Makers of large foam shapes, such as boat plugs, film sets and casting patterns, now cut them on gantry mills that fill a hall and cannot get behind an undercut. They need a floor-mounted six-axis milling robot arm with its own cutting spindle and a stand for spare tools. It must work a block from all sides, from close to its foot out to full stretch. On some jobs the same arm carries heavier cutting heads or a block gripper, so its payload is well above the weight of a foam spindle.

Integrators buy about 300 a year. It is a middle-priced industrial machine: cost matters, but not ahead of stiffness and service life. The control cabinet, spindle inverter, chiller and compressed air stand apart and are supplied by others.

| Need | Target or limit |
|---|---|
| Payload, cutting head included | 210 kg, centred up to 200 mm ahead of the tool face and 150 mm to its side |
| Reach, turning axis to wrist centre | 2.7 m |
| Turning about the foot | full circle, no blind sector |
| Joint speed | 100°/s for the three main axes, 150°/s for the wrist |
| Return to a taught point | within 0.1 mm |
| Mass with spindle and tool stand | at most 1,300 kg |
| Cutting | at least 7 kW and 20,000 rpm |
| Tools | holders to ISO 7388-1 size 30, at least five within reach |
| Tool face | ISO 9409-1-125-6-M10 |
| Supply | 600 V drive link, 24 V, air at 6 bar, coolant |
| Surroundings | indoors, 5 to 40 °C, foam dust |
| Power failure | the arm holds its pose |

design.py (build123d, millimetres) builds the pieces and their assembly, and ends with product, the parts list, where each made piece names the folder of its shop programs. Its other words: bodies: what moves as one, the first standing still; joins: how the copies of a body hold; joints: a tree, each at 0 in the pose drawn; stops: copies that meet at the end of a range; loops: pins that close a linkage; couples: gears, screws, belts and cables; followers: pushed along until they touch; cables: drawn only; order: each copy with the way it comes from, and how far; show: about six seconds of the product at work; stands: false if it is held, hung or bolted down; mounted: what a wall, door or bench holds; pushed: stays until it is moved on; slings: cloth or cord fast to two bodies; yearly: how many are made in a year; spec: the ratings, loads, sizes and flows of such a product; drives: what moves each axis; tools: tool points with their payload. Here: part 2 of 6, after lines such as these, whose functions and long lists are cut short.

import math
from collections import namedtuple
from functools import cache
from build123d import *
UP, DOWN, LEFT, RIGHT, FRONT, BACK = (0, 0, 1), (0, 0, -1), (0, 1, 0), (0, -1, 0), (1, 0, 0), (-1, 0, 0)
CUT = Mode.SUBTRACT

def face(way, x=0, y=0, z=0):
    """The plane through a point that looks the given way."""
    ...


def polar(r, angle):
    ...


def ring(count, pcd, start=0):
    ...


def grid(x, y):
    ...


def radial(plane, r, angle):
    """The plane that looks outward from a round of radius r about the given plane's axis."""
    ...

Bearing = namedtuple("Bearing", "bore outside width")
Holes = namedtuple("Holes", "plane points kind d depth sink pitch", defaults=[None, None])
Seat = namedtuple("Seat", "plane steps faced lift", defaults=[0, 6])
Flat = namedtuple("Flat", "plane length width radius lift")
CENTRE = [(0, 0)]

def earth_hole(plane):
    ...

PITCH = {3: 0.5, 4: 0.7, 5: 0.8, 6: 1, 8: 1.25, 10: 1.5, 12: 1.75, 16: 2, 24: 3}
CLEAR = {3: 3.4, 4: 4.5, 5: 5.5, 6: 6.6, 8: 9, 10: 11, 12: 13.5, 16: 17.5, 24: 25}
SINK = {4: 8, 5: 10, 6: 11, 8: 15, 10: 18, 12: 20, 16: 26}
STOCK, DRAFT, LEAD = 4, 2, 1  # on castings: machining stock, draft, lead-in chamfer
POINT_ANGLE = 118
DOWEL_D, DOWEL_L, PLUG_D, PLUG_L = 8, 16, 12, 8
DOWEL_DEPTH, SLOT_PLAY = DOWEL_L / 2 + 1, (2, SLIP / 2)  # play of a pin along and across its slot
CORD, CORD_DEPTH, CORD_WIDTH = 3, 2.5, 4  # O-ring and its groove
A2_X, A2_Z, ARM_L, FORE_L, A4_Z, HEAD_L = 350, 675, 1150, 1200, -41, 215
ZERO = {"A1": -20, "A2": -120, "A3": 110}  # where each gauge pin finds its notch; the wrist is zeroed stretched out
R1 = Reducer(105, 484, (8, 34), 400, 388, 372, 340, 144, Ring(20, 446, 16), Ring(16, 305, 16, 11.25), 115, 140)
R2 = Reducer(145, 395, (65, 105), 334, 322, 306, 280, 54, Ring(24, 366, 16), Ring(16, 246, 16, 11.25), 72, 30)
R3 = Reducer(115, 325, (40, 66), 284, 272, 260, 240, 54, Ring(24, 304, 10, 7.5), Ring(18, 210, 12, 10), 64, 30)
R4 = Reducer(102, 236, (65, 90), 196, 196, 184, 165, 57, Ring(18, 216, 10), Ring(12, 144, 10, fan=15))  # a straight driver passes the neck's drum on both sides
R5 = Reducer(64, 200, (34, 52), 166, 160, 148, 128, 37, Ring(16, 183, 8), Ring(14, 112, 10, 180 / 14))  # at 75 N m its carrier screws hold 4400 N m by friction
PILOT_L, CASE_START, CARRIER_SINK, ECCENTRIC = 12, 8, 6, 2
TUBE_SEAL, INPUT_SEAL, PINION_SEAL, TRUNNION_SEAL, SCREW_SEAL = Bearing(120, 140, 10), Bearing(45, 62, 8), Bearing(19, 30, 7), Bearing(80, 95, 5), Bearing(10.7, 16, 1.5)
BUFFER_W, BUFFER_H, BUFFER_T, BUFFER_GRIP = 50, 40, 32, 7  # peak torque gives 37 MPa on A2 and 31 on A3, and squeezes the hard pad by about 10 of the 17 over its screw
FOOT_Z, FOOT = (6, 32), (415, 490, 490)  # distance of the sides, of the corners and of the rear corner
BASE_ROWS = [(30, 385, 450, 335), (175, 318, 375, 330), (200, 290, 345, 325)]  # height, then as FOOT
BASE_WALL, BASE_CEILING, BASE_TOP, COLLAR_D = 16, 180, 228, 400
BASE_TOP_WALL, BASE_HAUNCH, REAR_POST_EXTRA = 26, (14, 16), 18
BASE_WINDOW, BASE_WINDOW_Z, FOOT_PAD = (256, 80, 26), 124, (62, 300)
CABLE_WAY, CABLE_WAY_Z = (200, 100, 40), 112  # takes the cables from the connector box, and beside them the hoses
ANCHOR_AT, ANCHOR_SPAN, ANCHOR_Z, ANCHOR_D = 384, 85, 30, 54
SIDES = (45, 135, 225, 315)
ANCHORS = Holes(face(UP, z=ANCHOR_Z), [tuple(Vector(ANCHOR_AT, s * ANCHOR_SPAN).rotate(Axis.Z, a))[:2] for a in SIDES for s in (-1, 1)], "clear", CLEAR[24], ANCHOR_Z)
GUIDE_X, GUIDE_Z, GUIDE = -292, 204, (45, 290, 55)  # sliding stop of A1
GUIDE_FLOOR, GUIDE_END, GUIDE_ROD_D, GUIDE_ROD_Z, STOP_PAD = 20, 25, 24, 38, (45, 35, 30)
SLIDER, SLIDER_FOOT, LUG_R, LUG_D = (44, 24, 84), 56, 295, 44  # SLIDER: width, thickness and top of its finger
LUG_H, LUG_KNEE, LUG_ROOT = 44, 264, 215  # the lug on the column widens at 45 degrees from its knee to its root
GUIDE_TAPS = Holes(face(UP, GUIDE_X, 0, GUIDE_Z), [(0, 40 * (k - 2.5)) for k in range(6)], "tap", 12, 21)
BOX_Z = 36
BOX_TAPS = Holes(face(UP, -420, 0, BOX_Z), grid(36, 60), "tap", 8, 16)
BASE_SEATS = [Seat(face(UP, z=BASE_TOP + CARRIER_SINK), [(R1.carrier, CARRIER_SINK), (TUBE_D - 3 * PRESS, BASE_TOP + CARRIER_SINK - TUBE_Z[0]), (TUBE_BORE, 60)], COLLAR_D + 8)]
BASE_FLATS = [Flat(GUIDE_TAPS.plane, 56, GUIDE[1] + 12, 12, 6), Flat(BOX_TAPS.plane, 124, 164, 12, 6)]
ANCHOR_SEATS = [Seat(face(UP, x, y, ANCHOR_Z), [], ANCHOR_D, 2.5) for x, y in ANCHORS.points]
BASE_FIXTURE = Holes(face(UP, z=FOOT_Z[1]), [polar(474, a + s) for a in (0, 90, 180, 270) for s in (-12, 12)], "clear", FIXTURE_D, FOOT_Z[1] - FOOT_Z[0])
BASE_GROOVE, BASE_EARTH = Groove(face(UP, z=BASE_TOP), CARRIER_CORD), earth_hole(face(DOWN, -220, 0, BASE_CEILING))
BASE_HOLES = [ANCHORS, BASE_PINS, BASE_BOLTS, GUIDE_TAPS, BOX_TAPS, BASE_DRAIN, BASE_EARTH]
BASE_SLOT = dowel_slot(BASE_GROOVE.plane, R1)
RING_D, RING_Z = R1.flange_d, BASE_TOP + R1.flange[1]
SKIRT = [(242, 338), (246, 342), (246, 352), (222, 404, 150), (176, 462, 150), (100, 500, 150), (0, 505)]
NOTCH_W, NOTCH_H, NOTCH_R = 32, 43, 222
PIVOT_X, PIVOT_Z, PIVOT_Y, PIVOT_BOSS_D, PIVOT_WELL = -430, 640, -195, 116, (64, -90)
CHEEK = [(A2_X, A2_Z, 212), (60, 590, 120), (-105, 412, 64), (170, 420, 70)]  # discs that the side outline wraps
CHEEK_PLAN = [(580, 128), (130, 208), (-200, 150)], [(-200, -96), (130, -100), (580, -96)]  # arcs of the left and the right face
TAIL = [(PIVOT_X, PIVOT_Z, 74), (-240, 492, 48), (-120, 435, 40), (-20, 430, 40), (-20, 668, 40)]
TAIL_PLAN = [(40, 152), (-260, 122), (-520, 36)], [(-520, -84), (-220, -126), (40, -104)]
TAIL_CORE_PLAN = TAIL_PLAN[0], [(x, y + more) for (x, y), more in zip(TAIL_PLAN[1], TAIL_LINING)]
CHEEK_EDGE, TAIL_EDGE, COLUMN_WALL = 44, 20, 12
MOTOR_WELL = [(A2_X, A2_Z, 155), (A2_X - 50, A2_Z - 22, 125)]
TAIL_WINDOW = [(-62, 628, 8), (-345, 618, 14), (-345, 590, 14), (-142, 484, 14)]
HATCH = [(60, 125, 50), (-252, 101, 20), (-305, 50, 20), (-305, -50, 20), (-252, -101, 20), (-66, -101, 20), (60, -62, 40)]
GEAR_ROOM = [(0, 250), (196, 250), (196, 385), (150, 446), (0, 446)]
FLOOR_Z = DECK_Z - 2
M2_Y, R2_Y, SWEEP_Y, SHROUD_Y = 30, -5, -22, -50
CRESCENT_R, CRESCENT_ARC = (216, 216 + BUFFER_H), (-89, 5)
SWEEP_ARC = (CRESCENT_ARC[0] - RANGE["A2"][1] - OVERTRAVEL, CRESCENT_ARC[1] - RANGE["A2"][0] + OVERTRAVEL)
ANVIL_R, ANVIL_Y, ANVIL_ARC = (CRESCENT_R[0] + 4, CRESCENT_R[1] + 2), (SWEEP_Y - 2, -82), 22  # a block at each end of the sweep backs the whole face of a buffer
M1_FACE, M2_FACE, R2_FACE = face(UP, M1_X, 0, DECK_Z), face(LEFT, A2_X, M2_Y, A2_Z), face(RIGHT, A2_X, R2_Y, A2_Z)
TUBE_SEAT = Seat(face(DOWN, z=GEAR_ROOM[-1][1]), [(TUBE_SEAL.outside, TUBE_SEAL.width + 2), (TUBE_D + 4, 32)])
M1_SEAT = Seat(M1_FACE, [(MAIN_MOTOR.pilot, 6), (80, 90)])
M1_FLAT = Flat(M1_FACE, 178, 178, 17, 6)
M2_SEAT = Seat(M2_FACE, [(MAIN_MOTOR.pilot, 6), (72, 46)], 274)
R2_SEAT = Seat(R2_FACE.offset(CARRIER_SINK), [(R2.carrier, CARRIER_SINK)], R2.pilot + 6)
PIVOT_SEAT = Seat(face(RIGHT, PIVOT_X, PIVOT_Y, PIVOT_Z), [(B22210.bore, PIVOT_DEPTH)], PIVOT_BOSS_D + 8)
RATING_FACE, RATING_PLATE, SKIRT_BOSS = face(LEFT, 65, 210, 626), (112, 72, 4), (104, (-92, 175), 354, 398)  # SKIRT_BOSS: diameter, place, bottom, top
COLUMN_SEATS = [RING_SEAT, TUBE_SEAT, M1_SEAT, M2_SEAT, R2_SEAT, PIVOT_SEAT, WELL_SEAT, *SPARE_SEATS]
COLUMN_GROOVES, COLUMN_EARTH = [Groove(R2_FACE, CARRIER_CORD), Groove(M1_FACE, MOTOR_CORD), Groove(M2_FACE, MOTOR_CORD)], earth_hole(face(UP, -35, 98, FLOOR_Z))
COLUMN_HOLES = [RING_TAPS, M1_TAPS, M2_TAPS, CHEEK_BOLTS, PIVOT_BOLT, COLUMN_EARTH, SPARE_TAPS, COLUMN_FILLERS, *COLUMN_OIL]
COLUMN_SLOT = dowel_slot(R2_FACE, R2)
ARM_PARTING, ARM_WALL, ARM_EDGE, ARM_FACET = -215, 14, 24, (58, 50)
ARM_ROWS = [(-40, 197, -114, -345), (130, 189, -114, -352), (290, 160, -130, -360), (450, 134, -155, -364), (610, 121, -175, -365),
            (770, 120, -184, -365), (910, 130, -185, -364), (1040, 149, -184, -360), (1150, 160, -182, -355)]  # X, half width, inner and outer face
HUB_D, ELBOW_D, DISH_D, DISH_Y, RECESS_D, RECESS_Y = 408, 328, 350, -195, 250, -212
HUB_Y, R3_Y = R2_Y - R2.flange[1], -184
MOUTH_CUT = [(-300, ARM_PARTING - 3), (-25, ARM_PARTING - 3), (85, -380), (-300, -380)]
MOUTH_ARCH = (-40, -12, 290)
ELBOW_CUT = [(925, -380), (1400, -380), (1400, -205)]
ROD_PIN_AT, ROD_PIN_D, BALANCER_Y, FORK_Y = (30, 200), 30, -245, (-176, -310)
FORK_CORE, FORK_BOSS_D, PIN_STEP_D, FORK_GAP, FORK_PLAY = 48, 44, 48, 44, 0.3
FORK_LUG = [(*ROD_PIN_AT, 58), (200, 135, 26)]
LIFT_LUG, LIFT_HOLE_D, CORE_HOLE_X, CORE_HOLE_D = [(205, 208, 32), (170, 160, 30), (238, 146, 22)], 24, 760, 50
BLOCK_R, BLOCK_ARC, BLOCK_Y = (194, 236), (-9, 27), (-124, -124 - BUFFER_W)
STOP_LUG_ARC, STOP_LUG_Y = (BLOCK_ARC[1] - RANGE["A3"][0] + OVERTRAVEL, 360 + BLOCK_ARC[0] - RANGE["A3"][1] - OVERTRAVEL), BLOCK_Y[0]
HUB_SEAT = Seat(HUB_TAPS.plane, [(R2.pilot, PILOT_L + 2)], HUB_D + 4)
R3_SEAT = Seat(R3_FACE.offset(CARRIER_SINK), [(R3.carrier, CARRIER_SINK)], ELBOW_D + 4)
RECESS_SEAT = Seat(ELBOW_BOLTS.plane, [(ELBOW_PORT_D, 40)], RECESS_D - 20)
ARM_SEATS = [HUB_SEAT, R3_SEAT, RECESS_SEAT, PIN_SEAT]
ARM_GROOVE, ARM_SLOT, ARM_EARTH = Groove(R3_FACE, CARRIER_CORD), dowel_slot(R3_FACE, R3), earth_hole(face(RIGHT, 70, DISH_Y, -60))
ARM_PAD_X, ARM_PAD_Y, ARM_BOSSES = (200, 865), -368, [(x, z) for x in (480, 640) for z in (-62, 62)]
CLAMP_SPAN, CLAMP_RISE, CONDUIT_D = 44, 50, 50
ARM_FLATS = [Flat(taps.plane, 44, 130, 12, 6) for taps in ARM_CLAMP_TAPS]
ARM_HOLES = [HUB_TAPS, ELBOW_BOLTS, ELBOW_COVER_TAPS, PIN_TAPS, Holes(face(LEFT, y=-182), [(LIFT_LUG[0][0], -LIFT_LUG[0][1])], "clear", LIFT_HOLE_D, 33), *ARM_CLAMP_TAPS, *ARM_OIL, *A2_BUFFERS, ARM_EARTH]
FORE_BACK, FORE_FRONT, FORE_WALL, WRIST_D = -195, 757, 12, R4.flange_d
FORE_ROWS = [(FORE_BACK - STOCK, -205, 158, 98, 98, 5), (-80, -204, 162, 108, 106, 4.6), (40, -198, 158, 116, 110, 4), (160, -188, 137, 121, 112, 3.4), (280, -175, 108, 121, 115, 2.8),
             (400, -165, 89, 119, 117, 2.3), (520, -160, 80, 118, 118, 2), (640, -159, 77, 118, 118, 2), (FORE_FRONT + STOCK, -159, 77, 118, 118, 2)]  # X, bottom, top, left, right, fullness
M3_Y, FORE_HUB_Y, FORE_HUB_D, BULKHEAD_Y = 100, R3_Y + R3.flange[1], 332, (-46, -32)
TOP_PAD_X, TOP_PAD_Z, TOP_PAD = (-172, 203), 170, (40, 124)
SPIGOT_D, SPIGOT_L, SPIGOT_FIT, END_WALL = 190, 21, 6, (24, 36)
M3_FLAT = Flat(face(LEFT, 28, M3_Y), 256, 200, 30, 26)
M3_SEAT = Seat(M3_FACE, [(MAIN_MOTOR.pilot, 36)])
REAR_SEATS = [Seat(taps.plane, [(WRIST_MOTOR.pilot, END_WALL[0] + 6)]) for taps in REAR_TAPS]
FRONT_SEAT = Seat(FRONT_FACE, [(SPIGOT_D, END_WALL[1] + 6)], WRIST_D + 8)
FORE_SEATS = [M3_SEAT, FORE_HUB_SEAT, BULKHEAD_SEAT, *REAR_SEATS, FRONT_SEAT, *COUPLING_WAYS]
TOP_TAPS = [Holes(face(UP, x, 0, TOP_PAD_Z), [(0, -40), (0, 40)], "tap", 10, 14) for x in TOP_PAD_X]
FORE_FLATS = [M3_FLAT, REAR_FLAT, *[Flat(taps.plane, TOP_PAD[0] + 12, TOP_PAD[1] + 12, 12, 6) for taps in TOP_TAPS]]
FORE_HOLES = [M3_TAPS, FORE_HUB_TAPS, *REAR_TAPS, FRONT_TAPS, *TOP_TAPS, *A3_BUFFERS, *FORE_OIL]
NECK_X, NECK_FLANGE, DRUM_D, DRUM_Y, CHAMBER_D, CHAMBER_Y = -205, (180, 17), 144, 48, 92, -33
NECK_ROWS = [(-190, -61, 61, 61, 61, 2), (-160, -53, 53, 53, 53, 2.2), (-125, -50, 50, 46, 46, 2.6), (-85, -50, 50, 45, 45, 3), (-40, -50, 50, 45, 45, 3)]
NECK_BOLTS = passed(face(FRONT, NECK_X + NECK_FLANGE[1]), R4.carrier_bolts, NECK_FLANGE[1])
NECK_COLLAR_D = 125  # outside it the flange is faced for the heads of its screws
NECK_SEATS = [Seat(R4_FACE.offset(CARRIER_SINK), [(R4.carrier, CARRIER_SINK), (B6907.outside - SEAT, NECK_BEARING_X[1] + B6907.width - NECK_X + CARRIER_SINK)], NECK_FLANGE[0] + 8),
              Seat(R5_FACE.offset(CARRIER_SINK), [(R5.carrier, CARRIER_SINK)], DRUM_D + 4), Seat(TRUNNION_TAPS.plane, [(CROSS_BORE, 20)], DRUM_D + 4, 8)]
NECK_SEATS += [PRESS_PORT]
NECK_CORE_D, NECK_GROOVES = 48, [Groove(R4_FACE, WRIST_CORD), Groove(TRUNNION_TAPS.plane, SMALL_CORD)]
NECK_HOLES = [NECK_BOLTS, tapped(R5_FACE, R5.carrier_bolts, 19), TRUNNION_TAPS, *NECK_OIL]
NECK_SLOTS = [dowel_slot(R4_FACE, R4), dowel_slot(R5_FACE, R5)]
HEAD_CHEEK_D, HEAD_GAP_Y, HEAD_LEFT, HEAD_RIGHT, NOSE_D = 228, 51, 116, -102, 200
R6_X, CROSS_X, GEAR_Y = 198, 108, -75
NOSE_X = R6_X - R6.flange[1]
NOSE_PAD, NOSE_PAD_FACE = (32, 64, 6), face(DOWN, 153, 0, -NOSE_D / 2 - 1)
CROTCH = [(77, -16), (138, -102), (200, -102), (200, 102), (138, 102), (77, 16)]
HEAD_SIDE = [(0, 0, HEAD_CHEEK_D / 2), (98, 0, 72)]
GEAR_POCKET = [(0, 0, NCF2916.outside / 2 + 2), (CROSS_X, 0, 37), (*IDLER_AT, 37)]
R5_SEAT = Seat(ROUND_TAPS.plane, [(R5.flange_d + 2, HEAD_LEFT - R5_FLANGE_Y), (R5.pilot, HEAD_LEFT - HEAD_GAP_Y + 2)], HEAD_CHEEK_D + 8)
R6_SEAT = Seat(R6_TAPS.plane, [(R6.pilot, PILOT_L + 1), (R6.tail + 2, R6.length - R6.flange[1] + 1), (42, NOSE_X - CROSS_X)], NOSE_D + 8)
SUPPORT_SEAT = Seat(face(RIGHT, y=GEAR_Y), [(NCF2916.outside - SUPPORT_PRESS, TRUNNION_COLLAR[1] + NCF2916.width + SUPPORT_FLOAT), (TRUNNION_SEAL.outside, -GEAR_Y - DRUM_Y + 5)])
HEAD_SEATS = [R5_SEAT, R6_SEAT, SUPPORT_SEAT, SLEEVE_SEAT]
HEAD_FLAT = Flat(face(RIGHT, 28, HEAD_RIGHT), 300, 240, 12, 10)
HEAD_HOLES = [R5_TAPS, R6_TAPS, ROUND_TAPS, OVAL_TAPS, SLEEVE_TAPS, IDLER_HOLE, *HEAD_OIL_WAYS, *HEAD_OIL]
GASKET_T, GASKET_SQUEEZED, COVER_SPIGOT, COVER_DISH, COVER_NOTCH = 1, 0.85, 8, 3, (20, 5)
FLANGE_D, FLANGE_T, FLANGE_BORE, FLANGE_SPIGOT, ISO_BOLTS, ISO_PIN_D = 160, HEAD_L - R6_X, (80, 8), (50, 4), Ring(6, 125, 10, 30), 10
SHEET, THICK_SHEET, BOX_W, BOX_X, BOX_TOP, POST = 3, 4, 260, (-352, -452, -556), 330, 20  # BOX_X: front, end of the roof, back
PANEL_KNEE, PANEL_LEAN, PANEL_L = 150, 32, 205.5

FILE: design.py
BOX_PATH = [(BOX_X[2], BOX_Z), (BOX_X[0], BOX_Z), (BOX_X[0], BOX_TOP), (BOX_X[1], BOX_TOP)]
PANEL_FOOT = (BOX_X[2], BOX_Z + SHEET + 4.5)
EDGE_SEAL = (7, 8, 5)  # on the panel's top and bottom edge: width, grip, height of its bead
PANEL_TIP = (BOX_X[2] + polar(PANEL_L, 90 - PANEL_LEAN)[0], PANEL_KNEE + polar(PANEL_L, 90 - PANEL_LEAN)[1])
BOX_FRONT, BOX_BACK = face(FRONT, BOX_X[0]), Plane((BOX_X[2], 0, 0), RIGHT, BACK)
PANEL = Plane((BOX_X[2], 0, PANEL_KNEE), RIGHT, (-math.cos(math.radians(PANEL_LEAN)), 0, math.sin(math.radians(PANEL_LEAN))))
POST_SEATS = [(BOX_FRONT, 62, SHEET), (BOX_FRONT, 304, SHEET), (BOX_BACK, 62, THICK_SHEET), (PANEL, 186, THICK_SHEET)]  # wall, height on it, its thickness
POST_SPAN = 108
POST_HOLES = [Holes(wall, [(-POST_SPAN, high), (POST_SPAN, high)], "clear", CLEAR[6], thick) for wall, high, thick in POST_SEATS]
POST_PLACES = [wall.location * Pos(0, high, -thick - POST / 2) for wall, high, thick in POST_SEATS]
POST_TAPS = [Holes(face(UP, z=POST / 2), [(-POST_SPAN, 0), (POST_SPAN, 0)], "nut", 6, POST), *[Holes(face(way, way[0] * BOX_W / 2), CENTRE, "tap", 6, 11) for way in (FRONT, BACK)]]
SIDE_HOLES = Holes(face(UP, z=SHEET), [(p.position.X, p.position.Z) for p in POST_PLACES], "clear", CLEAR[6], SHEET)
BOX_WINDOW, BOX_WINDOW_Z = (160, 84, 30), 122
HARNESS_D, TOOL_BUNDLE_D, SIGNAL_D, EARTH_D, HOSE_D, HOSE_BORE = 40, 28, 7, 6, 8, 6
MAIN_POWER_D, POWER_D = 16, 12  # screened servo cables with a brake pair: 4G4 for motors 1 to 3, 4G1.5 for motors 4 to 6
ENTRY, ENTRY_T, ENTRY_TAPS = (196, 98, 8), 17, Holes(face(BACK, BOX_X[0] - SHEET, 0, BOX_WINDOW_Z), grid(88, 36), "nut", 5, SHEET)  # seals the window and grips each cable
ENTRY_WAYS = {HARNESS_D: [(38, 8)], TOOL_BUNDLE_D: [(-52, 8)], MAIN_POWER_D: [(2, 14), (-21, 14)], SIGNAL_D: [(5, -8), (-14, -8)], EARTH_D: [(0, -26), (16, -26), (32, -26)]}
BLANKS = [Holes(face(UP, z=SHEET), ways, "clear", d, SHEET) for d, ways in ((25, [(-436, 258), (-448, 212)]), (40, [(-422, 90)]), (12, [(-492, 140)]))]  # spare cable ways in the sides
BLANK_RIM = 4
EARTH_BAR, EARTH_WAYS = (16, 82, 8), [18 + 12 * k for k in range(5)]  # one clamp for each earth lead
FLOOR_HOLES = Holes(BOX_TAPS.plane.offset(SHEET), BOX_TAPS.points, "clear", CLEAR[8], SHEET)
SOCKET_AT, SOCKET_SIZE, SOCKET_CUT, SOCKET_SPOTS = [(-60, 96), (60, 96)], (43, 140, 28), (35, 112), grid(16, 65)  # Han 24 B
SOCKET_TAPS = Holes(PANEL, [(x + u, y + v) for x, y in SOCKET_AT for u, v in SOCKET_SPOTS], "nut", 4, THICK_SHEET)
PORT_D, PORT_L, AIR_PORT_L = PLUG_D + 0.5, 10, 18  # a bulkhead fitting: its hole and the length of its thread
# Air and coolant come aboard on an angle outside the box, so that no joint of theirs lies over anything live
SIDE_Y, MEDIA_X, MEDIA_Z, MEDIA_LEG = BOX_W / 2 + GASKET_SQUEEZED, -392, (46, 320), 52
MEDIA_PATH = [(MEDIA_X, SIDE_Y + SHEET + MEDIA_LEG), (MEDIA_X, SIDE_Y + SHEET), (BOX_X[0], SIDE_Y + SHEET)]
MEDIA_PORTS = Holes(face(BACK, MEDIA_X, MEDIA_PATH[0][1] - 20), [(0, -76 - 28 * k) for k in range(4)], "clear", PORT_D, THICK_SHEET)
MEDIA_HOLES = Holes(face(LEFT, y=SIDE_Y + SHEET + THICK_SHEET), [(x, -z) for x, z in SIDE_HOLES.points[:2]], "clear", CLEAR[6], THICK_SHEET)
AIR_PORT_H, HOSE_GRIP, FITTING_D, FITTING_RISE, FITTING_REACH = 16, 12, 13, 9, 22  # a coupling over its plate, how deep it takes a hose or stem, and the angled fittings in it
LATCH_D, LATCH_DEPTH = HOSE_D - 0.7, (3, 5)  # the coupling's sprung latch, which drops into a groove of the stem
DATA_PORT, EARTH_TAP = Holes(PANEL, [(0, 135)], "clear", PORT_D, THICK_SHEET), Holes(PANEL, [(0, 50)], "nut", 8, THICK_SHEET)
BOARD_SIZE, BOARD_Z, BOARD_SPOTS, STANDOFF = (200, 110, 1.6), 233, [(-64, -44), (0, -44), (64, -44), (-92, 47), (16, 47), (92, 47)], (4.2, 10)
STANDOFF_HOLES = Holes(BOX_FRONT, [(-x, BOARD_Z + y) for x, y in BOARD_SPOTS], "clear", STANDOFF[0], SHEET)
RESOLVER_PLUGS, DATA_PLUG = [(32 * (k - 2.5), -44) for k in (2, 3, 1, 0, 4, 5)], (0, 45)

# ---- Conduit holders
FOOT_SIZE, CLAMP_STUD, BRACKET_T = (CLAMP_SPAN * 2 + 24, 30, 12), (10, 11), 6
CLAMP_RING, CLAMP_PITCH = Bearing(CONDUIT_D + 1, 70, 40), 60
COLUMN_CLAMP_TAPS, COLUMN_CLAMP_LEAN = Holes(face(LEFT, -270, 134, 660), [(-CLAMP_SPAN, 0), (CLAMP_SPAN, 0)], "tap", 8, 12), 38
BRACKET_SPOTS, BRACKET_Y, BRACKET_X, BRACKET_FLANGE = [(-355, 480), (-410, 513)], 14, -466, (455, 535, 62)  # flange: bottom, top, width
BRACKET = [(BRACKET_X + 2 * BRACKET_T, BRACKET_FLANGE[1]), (-405, BRACKET_FLANGE[1], 8), (-322, 485, 8), (-368, 410, 8), (-440, BRACKET_FLANGE[0], 8), (BRACKET_X + 2 * BRACKET_T, BRACKET_FLANGE[0])]
BRACKET_PATH = [(BRACKET_X + x, BRACKET_Y + BRACKET_T - y) for x, y in ((3 * BRACKET_T, 0), (0, 0), (0, BRACKET_FLANGE[2]))]
BRACKET_TAP = Holes(face(BACK, BRACKET_X, -18, 500), CENTRE, "nut", CLAMP_STUD[0], BRACKET_T)
BRACKET_TAPS = Holes(face(LEFT, y=BRACKET_Y), [(x, -z) for x, z in BRACKET_SPOTS], "tap", 8, 15)
BRACKET_LUG = [(*BRACKET_SPOTS[1], 16), (*BRACKET_SPOTS[0], 16), (-325, 505, 10), (-400, 550, 10)]
COLUMN_FLATS = [M1_FLAT, Flat(COLUMN_CLAMP_TAPS.plane, 130, 44, 12, 6)]
COLUMN_HOLES += [COLUMN_CLAMP_TAPS, BRACKET_TAPS]
DISTRIBUTOR, DISTRIBUTOR_EAR = (130, 96, 62), 8
DISTRIBUTOR_TAPS = Holes(face(UP, 392, 0, 106), [(-78, 0), (78, 0)], "nut", 8, 40)
DISTRIBUTOR_FLAT = Flat(DISTRIBUTOR_TAPS.plane, 196, 92, 12, 6)
LEAD_WAY, FORE_EARTH = Seat(face(UP, 392, 8, 106), [(40, 20)]), earth_hole(DISTRIBUTOR_TAPS.plane)._replace(points=[(-78, 28)])
PACK_TAP = Holes(face(UP, 526, 0, 90), CENTRE, "tap", CLAMP_STUD[0], 13)  # for the clamp in which the tool pack ends, clear of the distributor
PACK_SEAT = Seat(PACK_TAP.plane, [], 42)
CONNECTOR_Y, CONNECTOR_SPOTS = 156, [(458, -54), (298, -50), (309, 36)]
CONNECTOR_PLATE = [(427, -140, 6), (340, -140, 6), (340, -88, 6), (280, -66, 6), (280, -28, 6), (168, 26, 6), (168, 90, 6), (490, 102, 6), (490, 22, 6), (556, 22, 6), (556, -38, 6), (482, -72, 6), (427, -88, 6)]
AIR_SPOTS, SIGNAL_SPOTS, HOLDER_AT, HOLDER = [(418, -11), (369, -11), (409, 34), (362, 36)], [(407, -52), (356, 76), (407, 78), (454, 80)], (526, -8), (110, 48)
PLUG_SWIVELS, ELBOW_SWIVELS = [0, 28, -20, 30], [0, 28, 20, 30]  # how far the fittings before and behind each coupling point up from forward
HOLDER_WALL, HOLDER_WAY_D, HOLDER_WAY_Z, HOLDER_LEAN, HOLDER_WINDOW = 5, 29, 24, 20, (48, 14, 6, (10, 0))  # the sleeve runs through the holder, and the hoses join it by a window
CONNECTOR_PORTS = Holes(face(UP, z=THICK_SHEET), [*AIR_SPOTS, *SIGNAL_SPOTS, HOLDER_AT], "clear", PORT_D, THICK_SHEET)
CONNECTOR_BOLTS = Holes(CONNECTOR_PORTS.plane, CONNECTOR_SPOTS, "clear", CLEAR[8], THICK_SHEET)
CONNECTOR_TAPS = Holes(face(LEFT, y=CONNECTOR_Y), [(x, -z) for x, z in CONNECTOR_SPOTS], "tap", 8, 18)
CONNECTOR_SEATS = [Seat(face(LEFT, x, CONNECTOR_Y, z), [], 34) for x, z in CONNECTOR_SPOTS]
FORE_SEATS += [LEAD_WAY, PACK_SEAT, *CONNECTOR_SEATS]
FORE_FLATS += [DISTRIBUTOR_FLAT]
FORE_HOLES += [DISTRIBUTOR_TAPS, PACK_TAP, CONNECTOR_TAPS, FORE_EARTH]
GUIDE_BOLTS = Holes(face(UP, z=GUIDE_FLOOR), GUIDE_TAPS.points, "clear", CLEAR[12], GUIDE_FLOOR, (SINK[12], 12.5))

# ---- Zeroing: on each axis the pin of a cartridge on one link stands over a V-notch in the next
NOTCH, GAUGE_GAP, GAUGE_REACH, GAUGE_THREAD = (6, 2), 1, 26, 8  # NOTCH: length, depth
GAUGE_FOOT, GAUGE_SPOTS, GAUGE_BLOCK_H, GAUGE_POST_H, GAUGE_DROP = (20, 48), [(0, -18), (0, 18)], 16, 50, 8
GAUGE_BAR, GAUGE_BAR_T, GAUGE_BAR_SPOTS = (71, 20, 0, (-28.5, 0)), 8, [(-56, 0), (-40, 0)]
GAUGE_BACK, A2_GAUGE_ANGLE, A3_GAUGE_Y, A5_GAUGE_X = GAUGE_GAP + GAUGE_REACH - GAUGE_FOOT[0] / 2, 228, -139, -98


def holder_holes(high):
    return [Holes(face(UP, z=high), GAUGE_SPOTS, "clear", CLEAR[5], high), Holes(face(FRONT, GAUGE_FOOT[0] / 2, 0, high - GAUGE_DROP), CENTRE, "nut", GAUGE_THREAD, GAUGE_FOOT[0])]


def pin_way(plane, wall):
    return [Holes(plane, CENTRE, "clear", 6.8, wall + 1), Holes(plane, CENTRE, "nut", GAUGE_THREAD, 10)]


def on_cheek(r):
    out = radial(face(RIGHT, A2_X, -96, A2_Z), r, A2_GAUGE_ANGLE)
    return Plane(out.origin, out.z_dir, RIGHT)


GAUGE_POST_HOLES, GAUGE_BLOCK_HOLES = holder_holes(GAUGE_POST_H), holder_holes(GAUGE_BLOCK_H)
GAUGE_BAR_HOLES = [Holes(face(UP, z=GAUGE_BAR_T), GAUGE_BAR_SPOTS, "clear", CLEAR[5], GAUGE_BAR_T), Holes(face(UP, z=GAUGE_BAR_T), CENTRE, "nut", GAUGE_THREAD, GAUGE_BAR_T)]
A1_GAUGE_TAPS = Holes(face(UP, RING_D / 2 + GAUGE_BACK, 0, GUIDE_Z), GAUGE_SPOTS, "tap", 5, 12)
A2_GAUGE_TAPS = Holes(on_cheek(R2.flange_d / 2 + GAUGE_BACK), GAUGE_SPOTS, "tap", 5, 11)
A3_GAUGE = pin_way(radial(face(RIGHT, ARM_L, A3_GAUGE_Y), BLOCK_R[1], sum(STOP_LUG_ARC) / 2), BLOCK_R[1] - BLOCK_R[0])
A4_GAUGE_TAPS = Holes(face(RIGHT, NECK_X - CASE_START + GAUGE_BACK, -87), GAUGE_SPOTS, "tap", 5, 10.5)
A5_GAUGE = pin_way(face(RIGHT, A5_GAUGE_X, HEAD_RIGHT), -HEAD_RIGHT - HEAD_GAP_Y)
A6_GAUGE_TAPS = Holes(face(LEFT, R6_X + 4, FLANGE_D / 2 + GAUGE_GAP + GAUGE_REACH - GAUGE_BAR_T), GAUGE_BAR_SPOTS, "tap", 5, 14)
CASE_NOTCHES = {R1: radial(face(UP, z=GUIDE_Z + GAUGE_POST_H - GAUGE_DROP - BASE_TOP), RING_D / 2, ZERO["A1"]),
                R2: radial(face(UP, z=R2_Y - A2_GAUGE_TAPS.plane.origin.Y + GAUGE_BLOCK_H - GAUGE_DROP), R2.flange_d / 2, A2_GAUGE_ANGLE + ZERO["A2"]),
                R3: radial(face(UP, z=A3_GAUGE_Y - R3_Y), R3.flange_d / 2, -sum(STOP_LUG_ARC) / 2 - ZERO["A3"]),
                R4: face(DOWN, A4_GAUGE_TAPS.plane.origin.Y - GAUGE_BLOCK_H + GAUGE_DROP, 0, CASE_START)}
NECK_NOTCH, FLANGE_NOTCH = face(RIGHT, A5_GAUGE_X, -NECK_ROWS[-1][4]), radial(face(UP, z=A6_GAUGE_TAPS.plane.origin.X - HEAD_L), FLANGE_D / 2, 0)
A3_REACH, A5_REACH = BLOCK_R[1] - R3.flange_d / 2 - GAUGE_GAP, NECK_NOTCH.origin.Y - HEAD_RIGHT - GAUGE_GAP
NECK_FLAT, NOSE_FLAT = Flat(A4_GAUGE_TAPS.plane, 50, 70, 12, 4), Flat(face(LEFT, 162, A6_GAUGE_TAPS.plane.origin.Y), 56, 44, 12, 2)
BASE_FLATS += [Flat(A1_GAUGE_TAPS.plane, 40, 68, 12, 6)]
BASE_HOLES += [A1_GAUGE_TAPS]
COLUMN_FLATS += [Flat(on_cheek(238), 90, 64, 12, 6)]
COLUMN_HOLES += [A2_GAUGE_TAPS]
ARM_HOLES += A3_GAUGE
NECK_HOLES += [A4_GAUGE_TAPS]
HEAD_HOLES += [*A5_GAUGE, A6_GAUGE_TAPS]

# ---- Tool rack
RACK_AT, RACK_TURN, RACK_TUBE, RACK_BEAM_L, RACK_TOP, RACK_POST_X, RACK_FOOT = (-1080, 1750), -18, (80, 6, 12), 730, 750, 166, (520, 220, 10)
# Flange of a holder to ISO 7388-1 (DIN 69871) size 30, down from its gauge line: its faces, its V-groove and its two drive slots
GRIP_D, GRIP_FACES, VEE_AT, VEE_ROOT_D, VEE_ROOT_W, VEE_ANGLE, DRIVE_SLOT, DRIVE_FLOORS = 50, (3.2, 19.1), 11.1, 44.3, 3.75, 60, 16.1, (16.4, -19)
VEE_SLOPE = math.tan(math.radians(VEE_ANGLE / 2))
TOOL_PITCH, TOOL_Y, FORK_SIZE, FORK_RELIEF = 130, -78, (64, 150, 10), (36, 50)
FORK_SLOT, FORK_THROAT, FORK_FLARE = VEE_ROOT_D + 0.2, VEE_ROOT_D - 1.2, 6  # each prong springs 0.6, and lets the holder go at about 60 N
FORK_BEVEL = (FORK_SIZE[2] - VEE_ROOT_W) / 2  # from both faces, which leaves a ridge that fits the V-groove
TOOL_X = [TOOL_PITCH * (k - 2.5) for k in range(6)]
FORK_HOLES = Holes(face(UP, z=FORK_SIZE[2]), [(-16, 0), (16, 0)], "clear", CLEAR[6], FORK_SIZE[2])
BEAM_TAPS = Holes(face(UP, z=RACK_TUBE[0] / 2), [(x + u, 0) for x in TOOL_X for u, _ in FORK_HOLES.points], "nut", 6, RACK_TUBE[1])
RACK_HOLES = Holes(face(UP, z=RACK_FOOT[2]), grid(235, 85), "clear", CLEAR[12], RACK_FOOT[2])
RACK_FIXTURE = RACK_HOLES._replace(points=[(-RACK_POST_X, 0), (RACK_POST_X, 0)], d=8)
SHANK_D, SHANK_L, HOLDER_L, WASHER_M6 = 20, 40, 63, Bearing(6.4, 12, 1.6)


# ======== Sketches and features
def outline(corners):
    """A polygon; a corner with a third number is rounded to that radius."""
    with BuildSketch() as sketch:
        turning = sum(a[0] * b[1] - a[1] * b[0] for a, b in zip(corners, [*corners[1:], corners[0]]))
        Polygon(*[c[:2] for c in corners[::1 if turning > 0 else -1]], align=None)
        for x, y, radius in (c for c in corners if len(c) > 2):
            fillet(sketch.vertices().sort_by_distance((x, y, 0))[0], radius)
    return sketch.sketch


def oblong(length, width, radius=0, at=(0, 0)):
    with BuildSketch() as sketch:
        with Locations(at):
            RectangleRounded(length, width, radius) if radius else Rectangle(length, width)
    return sketch.sketch


def discs(d, points=CENTRE):
    with BuildSketch() as sketch:
        with Locations(*points):
            Circle(d / 2)
    return sketch.sketch


def hexagon(across_flats):
    with BuildSketch() as sketch:
        RegularPolygon(across_flats / 2, 6, major_radius=False)
    return sketch.sketch


def wrap(rounds, inset=0):
    """The outline that a belt takes round discs (x, y, radius), given anticlockwise."""
    rounds = [(Vector(x, y), r - inset) for x, y, r in rounds]
    pairs = list(zip(rounds, [*rounds[1:], rounds[0]]))
    leaves = [math.degrees(math.atan2((b - a).Y, (b - a).X) - math.acos((r - s) / (b - a).length)) for (a, r), (b, s) in pairs]
    with BuildSketch() as sketch:
        with BuildLine():
            for k, ((a, r), (b, s)) in enumerate(pairs):
                CenterArc(a, r, leaves[k - 1], (leaves[k] - leaves[k - 1]) % 360)
                Line(a + polar(r, leaves[k]), b + polar(s, leaves[k]))
        make_face()
    return sketch.sketch


def sector(radii, arc, grow=0):
    """Part of a ring; grow moves both end faces outward, parallel to themselves."""
    rims = [[polar(r, arc[0] - math.degrees(math.asin(grow / r))), polar(r, sum(arc) / 2), polar(r, arc[1] + math.degrees(math.asin(grow / r)))] for r in radii]
    with BuildSketch() as sketch:
        with BuildLine():
            for rim, end in zip(rims, (0, 2)):
                ThreePointArc(*rim)
                Line(rims[0][end], rims[1][end])
        make_face()
    return sketch.sketch


def pull(sketch, start, end, plane=Plane.XY, mode=Mode.ADD, draft=0):
    """Extrudes a sketch along the plane's axis; with draft it narrows on the way."""
    way = plane.z_dir * math.copysign(1, end - start)
    faces = [f if f.normal_at().dot(way) > 0 else -f for f in (plane.offset(start) * sketch).faces()]
    return extrude(faces, abs(end - start), dir=way, taper=draft, mode=mode)


def blend(body, radius):
    """Rounds the corners in which the last feature meets the body."""
    fillet(body.edges(Select.NEW).sort_by(SortBy.LENGTH), radius)


def chamfered(corners):
    """Replaces each corner that has a third number by a chamfer of that size."""
    points = []
    for k, corner in enumerate(corners):
        here = Vector(*corner[:2])
        beside = [Vector(*corners[j % len(corners)][:2]) for j in (k - 1, k + 1)]
        points += [tuple(here + (p - here).normalized() * corner[2])[:2] for p in beside] if len(corner) > 2 and corner[2] else [corner[:2]]
    return points


def spin(section, plane=Plane.XY, mode=Mode.ADD, arc=(0, 360)):
    """Revolves a half section (radius, height) about the plane's axis."""
    out = plane.x_dir.rotate(Axis((0, 0, 0), plane.z_dir), arc[0])
    return revolve((Plane(plane.origin, out, out.cross(plane.z_dir)) * section).faces(), Axis(plane.origin, plane.z_dir), arc[1] - arc[0], mode=mode)


def turn(profile, plane=Plane.XY, mode=Mode.ADD):
    """Revolves corners (radius, height, chamfer)."""
    points = chamfered(profile)
    return spin(outline([p for k, p in enumerate(points) if math.dist(p, points[k - 1]) > 1e-6]), plane, mode)


def stepped(steps, start=0, bore=0, edge=0.5):
    """The profile of a shaft of steps (diameter, where it ends), with its outer edges chamfered."""
    profile, sizes = [(bore / 2, start, edge if bore else 0)], [0, *(d for d, _ in steps), 0]
    for k, (d, end) in enumerate(steps):
        profile += [(d / 2, start, edge if d - sizes[k] > 3 * edge else 0), (d / 2, end, edge if d - sizes[k + 2] > 3 * edge else 0)]
        start = end
    return [*profile, (bore / 2, start, edge if bore else 0)]


def hole_sizes(holes):
    """Diameter of the drill, and how deep its full diameter goes."""
    pitch = holes.pitch or PITCH.get(holes.d, 0)
    d = {"clear": holes.d, "ream": round(holes.d - 0.1, 1)}.get(holes.kind, round(holes.d - pitch + 0.01, 1))
    return d, holes.depth + {"tap": 2 * pitch, "ream": 1}.get(holes.kind, 0)


def drill(*patterns):
    cutters = []
    for holes in patterns:
        d, depth = hole_sizes(holes)
        d = holes.d if holes.kind == "ream" else d
        mouth, floor = holes.sink or (holes.d, -1)
        profile = [(0, 1), (mouth / 2, 1), (mouth / 2, -floor), (holes.d / 2, -floor), (holes.d / 2, -holes.depth)]
        point = d / 2 / math.tan(math.radians(POINT_ANGLE / 2))
        profile += [(d / 2, -holes.depth), (d / 2, -depth), (0, -depth - point)] if depth > holes.depth else [(0, -depth)]
        cutter = turn(profile, mode=Mode.PRIVATE)
        cutters += [holes.plane.location * Pos(*p) * cutter for p in holes.points]
    add(cutters, mode=CUT)


def bore(*seats):
    for seat in seats:
        profile, top = [(0, seat.lift), (seat.faced / 2, seat.lift), (seat.faced / 2, 0)] if seat.faced else [(0, 0)], 0
        for d, depth in seat.steps:
            profile += [(d / 2 + LEAD, -top), (d / 2, -top - LEAD), (d / 2, -depth)]
            top = depth
        turn([*profile, (0, -top)], seat.plane, CUT)


def level(*flats):
    for flat in flats:
        pull(oblong(flat.length, flat.width, flat.radius), 0, flat.lift, flat.plane, CUT)


def groove(*grooves):
    for plane, d in grooves:
        pull(discs(d + CORD + CORD_WIDTH) - discs(d + CORD - CORD_WIDTH), 0, -CORD_DEPTH, plane, CUT)


def slot_outline(d):
    with BuildSketch() as sketch:
        SlotOverall(d + SLOT_PLAY[0], d + SLOT_PLAY[1])
    return sketch.sketch


def slot(*slots):
    for plane, d, depth in slots:
        pull(slot_outline(d), 0, -depth, plane, CUT)


def notch(plane):
    """A right-angled groove along the plane's X, with the ends that a chamfer mill leaves."""
    length, depth = NOTCH
    half = [(0, -depth), (depth + 1, 1), (0, 1)]
    pull(outline([*half[:2], (-depth - 1, 1)]), -length / 2, length / 2, Plane(plane.origin, plane.y_dir, plane.x_dir), CUT)
    for side in (1, -1):
        spin(outline(half), plane.shift_origin(plane.origin + plane.x_dir * side * length / 2), CUT, (-90 * side, 180 - 90 * side))


def cored(*seats):
    """The room that the core keeps open in each large bore, less the machining stock."""
    for seat in seats:
        profile, top = [(0, 2 * STOCK)], 2 * STOCK
        for d, depth in seat.steps:
            profile += [(d / 2 - STOCK, top), (d / 2 - STOCK, STOCK - depth)]
            top = STOCK - depth
        turn([*profile, (0, top)], seat.plane)


def flow(rows, wall=0, mode=Mode.ADD):
    """Lofts along X through rows (X, bottom, top, left, right, fullness); fullness 2 is an ellipse, 6 nearly square."""
    sections = []
    for x, bottom, top, left, right, full in rows:
        points = []
        for c, s in ring(32, 2, -90):
            reach = (abs(c) ** full + abs(s) ** full) ** (-1 / full)
            points.append((x, ((left if c > 0 else right) - wall) * c * reach, (top + bottom) / 2 + ((top - bottom) / 2 - wall) * s * reach))
        sections.append(Face(Wire([Edge.make_spline(points, periodic=True, parameters=list(range(len(points) + 1)))])))
    return loft(sections, mode=mode)


# ======== Castings. Each is its skin less its room, and then machined.
def base_plan(side, corner, rear, inset=0):
    span, corners = (side - inset) * math.sqrt(2), []
    for angle in (0, 90, 180, 270):
        reach = (rear if angle == 180 else corner) - inset
        corners += [(*tuple(Vector(reach, s * (span - reach)).rotate(Axis.Z, angle))[:2], 50 - inset) for s in (-1, 1)]
    return outline(corners)


@cache
def base_skin():
    with BuildPart() as skin:
        pull(base_plan(*FOOT), *FOOT_Z, draft=DRAFT)
        loft([Pos(Z=z) * base_plan(*plan) for z, *plan in BASE_ROWS], ruled=True)
        blend(skin, 8)
        top = BASE_TOP + CARRIER_SINK + STOCK
        spin(outline([(0, 195), (270, 195), (COLLAR_D / 2 + 2, 208, 8), (COLLAR_D / 2, top), (0, top)]))
        for flat, deep in zip(BASE_FLATS, (38, 26, 12)):  # pads for the sliding stop, the connector box and the gauge post
            pull(oblong(flat.length - 6, flat.width - 6, 10), -deep, STOCK, flat.plane, draft=DRAFT)
        for angle in SIDES:
            pull(Rot(Z=angle) * oblong(*FOOT_PAD, 12, (ANCHOR_AT - 2, 0)), FOOT_Z[0], -STOCK, draft=DRAFT)
        pull(discs(ANCHOR_D + 2, ANCHORS.points), FOOT_Z[1], 130, mode=CUT, draft=-2 * DRAFT)  # room for the anchor nuts
    return skin.part


@cache
def base_room():
    with BuildPart() as room:
        (_, *foot), (_, side, corner, rear) = BASE_ROWS[:2]
        shoulder = side, corner, rear - REAR_POST_EXTRA
        rows = [(-2 * STOCK, foot, 38), (FOOT_Z[1], foot, 38), (FOOT_Z[1] + 20, foot, BASE_WALL + 12),
                (BASE_CEILING - BASE_HAUNCH[0], shoulder, BASE_TOP_WALL), (BASE_CEILING, shoulder, BASE_TOP_WALL + BASE_HAUNCH[1])]
        loft([Pos(Z=z) * base_plan(*plan, inset) for z, plan, inset in rows], ruled=True)
        pull(discs(ANCHOR_D + 26, ANCHORS.points), -3 * STOCK, 100, mode=CUT)
        for angle in SIDES:  # fork-lift windows
            pull(oblong(BASE_WINDOW[1], BASE_WINDOW[0], BASE_WINDOW[2]), 270, 380, radial(face(UP, z=BASE_WINDOW_Z), 0, angle))
        pull(oblong(*CABLE_WAY), 270, 345, face(BACK, z=CABLE_WAY_Z))
        cored(*BASE_SEATS)
    return room.part


def make_base():
    with BuildPart() as base:
        add(base_skin())
        add(base_room(), mode=CUT)
        split(bisect_by=Plane.XY)
        bore(*BASE_SEATS, *ANCHOR_SEATS)
        level(*BASE_FLATS)
        groove(BASE_GROOVE)
        slot(BASE_SLOT)
        drill(*BASE_HOLES, BASE_FIXTURE)
    return base.part


def pebble(side, plan, edge, wall=0):
    """A side outline, drafted both ways from Y = 0, between two crowned faces, with their edges rounded."""
    with BuildPart() as body:
        for way in (1, -1):
            pull(wrap(side, wall), 0, way * 230, face(RIGHT), draft=DRAFT)
        with BuildSketch():
            with BuildLine():
                left, right = [ThreePointArc(*[(x, y - math.copysign(wall, y)) for x, y in arc]) for arc in plan]
                Line(left @ 1, right @ 0)
                Line(right @ 1, left @ 0)
            make_face()
        extrude(amount=1000, both=True, mode=Mode.INTERSECT)
        crowns = [f for f in body.faces() if abs(f.normal_at().Y) > 0.7]
        fillet([e for f in crowns for e in f.edges()], edge - wall)
    return body.part


def column_sweep():
    """Where the lower arm's crescent turns; the buffers meet its two end faces."""
    return sector((150, CRESCENT_R[1] + 20), SWEEP_ARC, BUFFER_T)


def stop_lug_outline():
    side = [(LUG_R, LUG_D / 2), (LUG_KNEE, LUG_D / 2, 12), (LUG_ROOT, LUG_D / 2 + LUG_KNEE - LUG_ROOT)]
    return outline(side + [(x, -y, *radius) for x, y, *radius in side[::-1]]) + discs(LUG_D, [(LUG_R, 0)])

@cache
def column_skin():
    with BuildPart() as skin:
        add(pebble(CHEEK, CHEEK_PLAN, CHEEK_EDGE))
        add(pebble(TAIL, TAIL_PLAN, TAIL_EDGE))
        blend(skin, 14)
        spin(outline([(0, RING_Z - STOCK), (RING_D / 2, RING_Z - STOCK), *SKIRT]))
        blend(skin, 12)
        pull(stop_lug_outline(), RING_Z + 2, RING_Z + 2 + LUG_H)  # stop lug of A1
        pull(discs(PIVOT_BOSS_D + 10), PIVOT_Y + 60, STOCK, PIVOT_SEAT.plane, draft=DRAFT)
        blend(skin, 8)
        pull(wrap(MOTOR_WELL), -100, -230, face(RIGHT), CUT, -DRAFT)
        fillet([edge for edge in skin.edges(Select.NEW) if edge.center().Y > 101], 6)
        shoulder = face(RIGHT, A2_X, 0, A2_Z)
        for arc in ((SWEEP_ARC[0] - ANVIL_ARC, SWEEP_ARC[0]), (SWEEP_ARC[1], SWEEP_ARC[1] + ANVIL_ARC)):
            pull(sector(ANVIL_R, arc), -ANVIL_Y[0], -ANVIL_Y[1], shoulder)
        pull(column_sweep(), -SWEEP_Y, 260, shoulder, CUT)
        turn([(0, -SHROUD_Y), (HUB_D / 2, -SHROUD_Y), (HUB_D / 2 + 6, 200), (0, 200)], shoulder, CUT)
        turn([(0, CARRIER_SINK + STOCK), (170, CARRIER_SINK + STOCK), (173, 60), (0, 60)], R2_FACE, CUT)
        pull(oblong(122, 38, 12), -28, STOCK, COLUMN_CLAMP_TAPS.plane, draft=DRAFT)
        pull(oblong(RATING_PLATE[0] + 12, RATING_PLATE[1] + 12, 10), -15, 0, RATING_FACE, draft=10)
        pull(discs(SKIRT_BOSS[0], SKIRT_BOSS[1:2]), *SKIRT_BOSS[2:])
        for y in (-BRACKET_Y, BRACKET_Y):
            pull(wrap(BRACKET_LUG), 0, y, face(RIGHT), draft=DRAFT)
    return skin.part


@cache
def column_room():
    with BuildPart() as room:
        add(pebble(CHEEK, CHEEK_PLAN, CHEEK_EDGE, COLUMN_WALL))
        add(pebble(TAIL, TAIL_CORE_PLAN, TAIL_EDGE, COLUMN_WALL))
        pull(outline(HATCH), 560, 800)
        turn([(0, RING_Z), (240, RING_Z), (216, 394), (162, FLOOR_Z), (0, FLOOR_Z)], mode=CUT)  # dome over the gears of A1
        pull(oblong(320, 400, at=(-250, 0)), RING_Z, FLOOR_Z, mode=CUT)
        pull(oblong(M1_FLAT.length - 6, M1_FLAT.width - 6, 14), -30, STOCK, M1_FACE, CUT)
        turn([(0, STOCK), (165, STOCK), (195, -38), (286, -38), (286, -200), (0, -200)], M2_FACE, CUT)  # wall that carries reducer 2
        pull(discs(PIVOT_WELL[0] + 2 * COLUMN_WALL), -200, 200, face(RIGHT, PIVOT_X, 0, PIVOT_Z), CUT)
        pull(outline(TAIL_WINDOW), -50, -230, face(RIGHT))
        pull(discs(PIVOT_WELL[0]), PIVOT_WELL[1], 100, face(LEFT, PIVOT_X, 0, PIVOT_Z))
        turn(GEAR_ROOM)
        cored(TUBE_SEAT, M1_SEAT, M2_SEAT, R2_SEAT, PIVOT_SEAT)
        for k in range(1, R1.case_bolts.count - 1):  # a notch between each two screws of the ring, except in the two gaps at the front
            pull(Rot(Z=360 * (k + 0.5) / R1.case_bolts.count) * oblong(40, NOTCH_W, 8, (NOTCH_R + 20, 0)), RING_Z - 2 * STOCK, RING_Z + NOTCH_H)
    return room.part


def make_column():
    with BuildPart() as column:
        add(column_skin())
        add(column_room(), mode=CUT)
        level(*COLUMN_FLATS)
        bore(*COLUMN_SEATS)
        groove(*COLUMN_GROOVES)
        slot(COLUMN_SLOT)
        drill(*COLUMN_HOLES)
    return column.part


def arm_body(wall=0):
    """The waisted box of the lower arm: flat inside, with two facets toward its outer face."""
    sections = []
    for x, half, inner, outer in ARM_ROWS:
        half, inner, outer, edge = half - wall, inner - wall, outer + wall, ARM_EDGE - wall
        deep, wide = (size - 0.6 * wall for size in ARM_FACET)
        side = [(inner, half - (inner - ARM_PARTING) / 14, edge), (ARM_PARTING, half), (outer + deep, half - 7, edge), (outer, half - wide, edge)]
        sections.append(face(FRONT, x - bool(wall)) * outline(side + [(y, -z, *r) for y, z, *r in side[::-1]]))
    loft(sections)


@cache
def arm_skin():
    shoulder, elbow = face(RIGHT), face(RIGHT, ARM_L)
    with BuildPart() as skin:
        arm_body()
        turn([(0, -HUB_Y - STOCK), (HUB_D / 2 - 3, -HUB_Y - STOCK), (HUB_D / 2, -ARM_PARTING + 1), (HUB_D / 2 - 14, -ARM_PARTING + 14), (0, -ARM_PARTING + 14)], shoulder)
        inner = -R3_Y - CARRIER_SINK - STOCK
        spin(outline([(0, inner), (ELBOW_D / 2 - 2, inner), (ELBOW_D / 2, -ARM_PARTING + 1), (ELBOW_D / 2 - 7, 300), (ELBOW_D / 2 - 55, 350), (0, 350)]), elbow)
        for cut in (MOUTH_CUT, ELBOW_CUT):
            pull(outline(cut), -300, 300, mode=CUT)
        pull(discs(MOUTH_ARCH[2], [MOUTH_ARCH[:2]]), 240, 400, shoulder, CUT, -2 * DRAFT)
        turn([(0, -DISH_Y), (DISH_D / 2 - 16, -DISH_Y), (DISH_D / 2, -ARM_PARTING + 6), (0, -ARM_PARTING + 6)], shoulder, CUT)
        turn([(0, STOCK), (RECESS_D / 2 - 3, STOCK), (RECESS_D / 2 + 15, 170), (0, 170)], RECESS_SEAT.plane, CUT)
        for y in (FORK_Y[0], FORK_Y[1] - STOCK):  # fork for the balancer's rod
            pull(wrap(FORK_LUG), -ARM_PARTING - 1, -y, shoulder, draft=DRAFT)
        pull(wrap(LIFT_LUG), -ARM_PARTING - 2, 182, shoulder, draft=DRAFT)
        near, far = CRESCENT_R
        spin(outline([(near, 4 - SWEEP_Y), (far, 4 - SWEEP_Y, 6), (far, 108, 30), (190, 190), (190, 118), (near, 118)]), shoulder, arc=CRESCENT_ARC)
        pull(sector(BLOCK_R, STOP_LUG_ARC, -BUFFER_T), -STOP_LUG_Y, 196, elbow)  # stop lug of A3
        for flat in ARM_FLATS:
            pull(oblong(flat.length - 8, flat.width - 8, 12), -20, STOCK, flat.plane, draft=DRAFT)
        pull(discs(28, ARM_BOSSES), 356, 370, shoulder, draft=10)
        blend(skin, 3)
    return skin.part


@cache
def arm_room():
    shoulder, elbow, fork = face(RIGHT), face(RIGHT, ARM_L), face(RIGHT, y=BALANCER_Y)
    with BuildPart() as room:
        arm_body(ARM_WALL)
        split(bisect_by=face(BACK, ARM_L - 75))
        pull(Pos(Y=ARM_WALL - 4) * outline(ELBOW_CUT), -300, 300, mode=CUT)
        pull(discs(HUB_D - 4), 0, -DISH_Y, shoulder, CUT)
        pull(discs(ELBOW_D - 30), 0, -RECESS_Y + 2 * STOCK, elbow, CUT)
        pull(wrap(FORK_LUG, 4), 0, 2 * STOCK - FORK_Y[1], shoulder, CUT)
        for opening in (discs(124, [ROD_PIN_AT]), outline([(40, 170), (180, 215), (40, 280)])):
            pull(opening, -FORK_CORE / 2, FORK_CORE / 2, fork)
        pull(discs(FORK_BOSS_D, [ROD_PIN_AT]), -FORK_CORE / 2, STOCK - FORK_GAP / 2, fork, CUT, DRAFT)
        pull(discs(CORE_HOLE_D, [(CORE_HOLE_X, 0)]), 170, 220, shoulder)
        turn([(0, 2 * STOCK), (R2.pilot / 2 - STOCK, 2 * STOCK), (R2.pilot / 2 - STOCK, -65, 12), (0, -65)], HUB_SEAT.plane)
        cored(R3_SEAT, RECESS_SEAT)
    return room.part


def make_lower_arm():
    with BuildPart() as arm:
        add(arm_skin())
        add(arm_room(), mode=CUT)
        bore(*ARM_SEATS)
        level(*ARM_FLATS)
        groove(ARM_GROOVE)
        slot(ARM_SLOT)
        drill(*ARM_HOLES)
    return arm.part


@cache
def forearm_skin():
    with BuildPart() as skin:
        flow(FORE_ROWS)
        turn([(0, -30), (150, -30), (FORE_HUB_D / 2 + 3, 1), (FORE_HUB_D / 2, STOCK - FORE_HUB_Y), (0, STOCK - FORE_HUB_Y)], face(RIGHT))
        pull(sector((172, BLOCK_R[1]), BLOCK_ARC), 40, -BLOCK_Y[1], face(RIGHT))  # carries the buffers of A3
        for taps in TOP_TAPS:
            pull(oblong(*TOP_PAD, 14), -70, STOCK, taps.plane)
            blend(skin, 8)
        pull(oblong(DISTRIBUTOR_FLAT.length - 10, DISTRIBUTOR_FLAT.width - 10, 20), -50, STOCK, DISTRIBUTOR_FLAT.plane)
        blend(skin, 4)
        pull(discs(PACK_SEAT.faced - 4), -20, STOCK, PACK_SEAT.plane, draft=DRAFT)
        for seat in CONNECTOR_SEATS:
            pull(discs(seat.faced), -64, STOCK, seat.plane, draft=2 * DRAFT)
    return skin.part


@cache
def forearm_room():
    with BuildPart() as room:
        flow(FORE_ROWS, FORE_WALL)
        split(bisect_by=face(FRONT, FORE_BACK + END_WALL[0]))
        split(bisect_by=face(BACK, FORE_FRONT - END_WALL[1]))
        pull(oblong(M3_FLAT.length + 24, M3_FLAT.width + 24, 40), -28, 40, M3_FLAT.plane, CUT)
        turn([(0, -BULKHEAD_Y[1]), (146, -BULKHEAD_Y[1]), (170, 90), (170, 130), (0, 130)], face(RIGHT), CUT)  # oil cup of reducer 3
        turn([(0, -BULKHEAD_Y[0]), (R3.pilot / 2 - STOCK, -BULKHEAD_Y[0], 12), (R3.pilot / 2 - STOCK, 126), (0, 126)], face(RIGHT))
        cored(M3_SEAT, *REAR_SEATS, FRONT_SEAT)
        pull(oblong(136, 58, 14), -60, -FORE_WALL, DISTRIBUTOR_FLAT.plane)
        pull(oblong(M3_FLAT.length - 2 * STOCK, M3_FLAT.width - 2 * STOCK, M3_FLAT.radius), STOCK, M3_FLAT.lift, M3_FLAT.plane)
    return room.part


def make_forearm():
    with BuildPart() as forearm:
        add(forearm_skin())
        add(forearm_room(), mode=CUT)
        level(*FORE_FLATS)
        bore(*FORE_SEATS)
        drill(*FORE_HOLES)
    return forearm.part


@cache
def neck_skin():
    with BuildPart() as skin:
        turn(stepped([(NECK_FLANGE[0], NECK_X + NECK_FLANGE[1] + 2 * STOCK)], NECK_X - CARRIER_SINK - STOCK, edge=2), face(FRONT))
        for lean in (-DRAFT / 2, DRAFT / 2):  # the flange's front falls away from the parting
            split(bisect_by=Plane(Pos(X=NECK_X + NECK_FLANGE[1] + STOCK) * Rot(Y=90 + lean)), keep=Keep.BOTTOM)
        flow(NECK_ROWS)
        blend(skin, 2.5)
        turn(stepped([(DRUM_D, DRUM_Y + STOCK)], -DRUM_Y - STOCK, edge=2), face(LEFT))
        blend(skin, 4)
    return skin.part


@cache
def neck_room():
    with BuildPart() as room:
        turn(stepped([(CHAMBER_D, DRUM_Y + 2 * STOCK)], CHAMBER_Y, edge=2), face(LEFT))
        pull(discs(NECK_CORE_D), NECK_X - CARRIER_SINK - 2 * STOCK, 0, face(FRONT))
    return room.part


def make_wrist_neck():
    with BuildPart() as neck:
        add(neck_skin())
        add(neck_room(), mode=CUT)
        pull(discs(NECK_FLANGE[0] + 2 * STOCK) - discs(NECK_COLLAR_D), 0, STOCK + 1, NECK_BOLTS.plane, CUT)
        bore(*NECK_SEATS)
        groove(*NECK_GROOVES)
        slot(*NECK_SLOTS)
        level(NECK_FLAT)
        notch(NECK_NOTCH)
        drill(*NECK_HOLES)
    return neck.part


@cache
def head_skin():
    with BuildPart() as skin:
        spin(outline([(0, 60), (76, 60), (NOSE_D / 2, 128, 60), (NOSE_D / 2, NOSE_X + STOCK), (0, NOSE_X + STOCK)]), face(FRONT), arc=(90, 450))
        pull(outline(CROTCH), -HEAD_LEFT, STOCK - 1 - HEAD_RIGHT, face(RIGHT), Mode.INTERSECT)
        pull(wrap(HEAD_SIDE), HEAD_GAP_Y, 68, face(RIGHT))
        pull(discs(TRUNNION_SEAL.outside + 19), DRUM_Y, 60, face(RIGHT))
        loft([face(RIGHT, y=y) * wrap(HEAD_SIDE, inset) for y, inset in ((-68, 0), (HEAD_RIGHT - STOCK, 6))])
        loft([face(LEFT, y=y) * wrap([(0, 0, HEAD_CHEEK_D / 2 - 2), nose]) for y, nose in ((HEAD_GAP_Y, HEAD_SIDE[1]), (102, (105, 0, 24)))])
        pull(discs(HEAD_CHEEK_D), HEAD_GAP_Y, HEAD_LEFT + STOCK, face(LEFT))
        pull(oblong(*NOSE_PAD), -14, 0, NOSE_PAD_FACE, draft=10)
    return skin.part


@cache
def head_room():
    with BuildPart() as room:
        cored(R5_SEAT._replace(steps=R5_SEAT.steps[:1]), SUPPORT_SEAT, R6_SEAT._replace(steps=R6_SEAT.steps[:2]))
        pull(discs(R5.pilot - 2 * STOCK), HEAD_GAP_Y - 1, HEAD_LEFT, face(LEFT))
        pull(wrap(GEAR_POCKET, STOCK), STOCK - GEAR_Y, 2 * STOCK - HEAD_RIGHT, face(RIGHT))
    return room.part


def make_swing_head():
    with BuildPart() as head:
        add(head_skin())
        add(head_room(), mode=CUT)
        level(HEAD_FLAT, NOSE_FLAT)
        pull(wrap(GEAR_POCKET), -GEAR_Y, -HEAD_RIGHT, face(RIGHT), CUT)
        bore(*HEAD_SEATS)
        drill(*HEAD_HOLES)
    return head.part
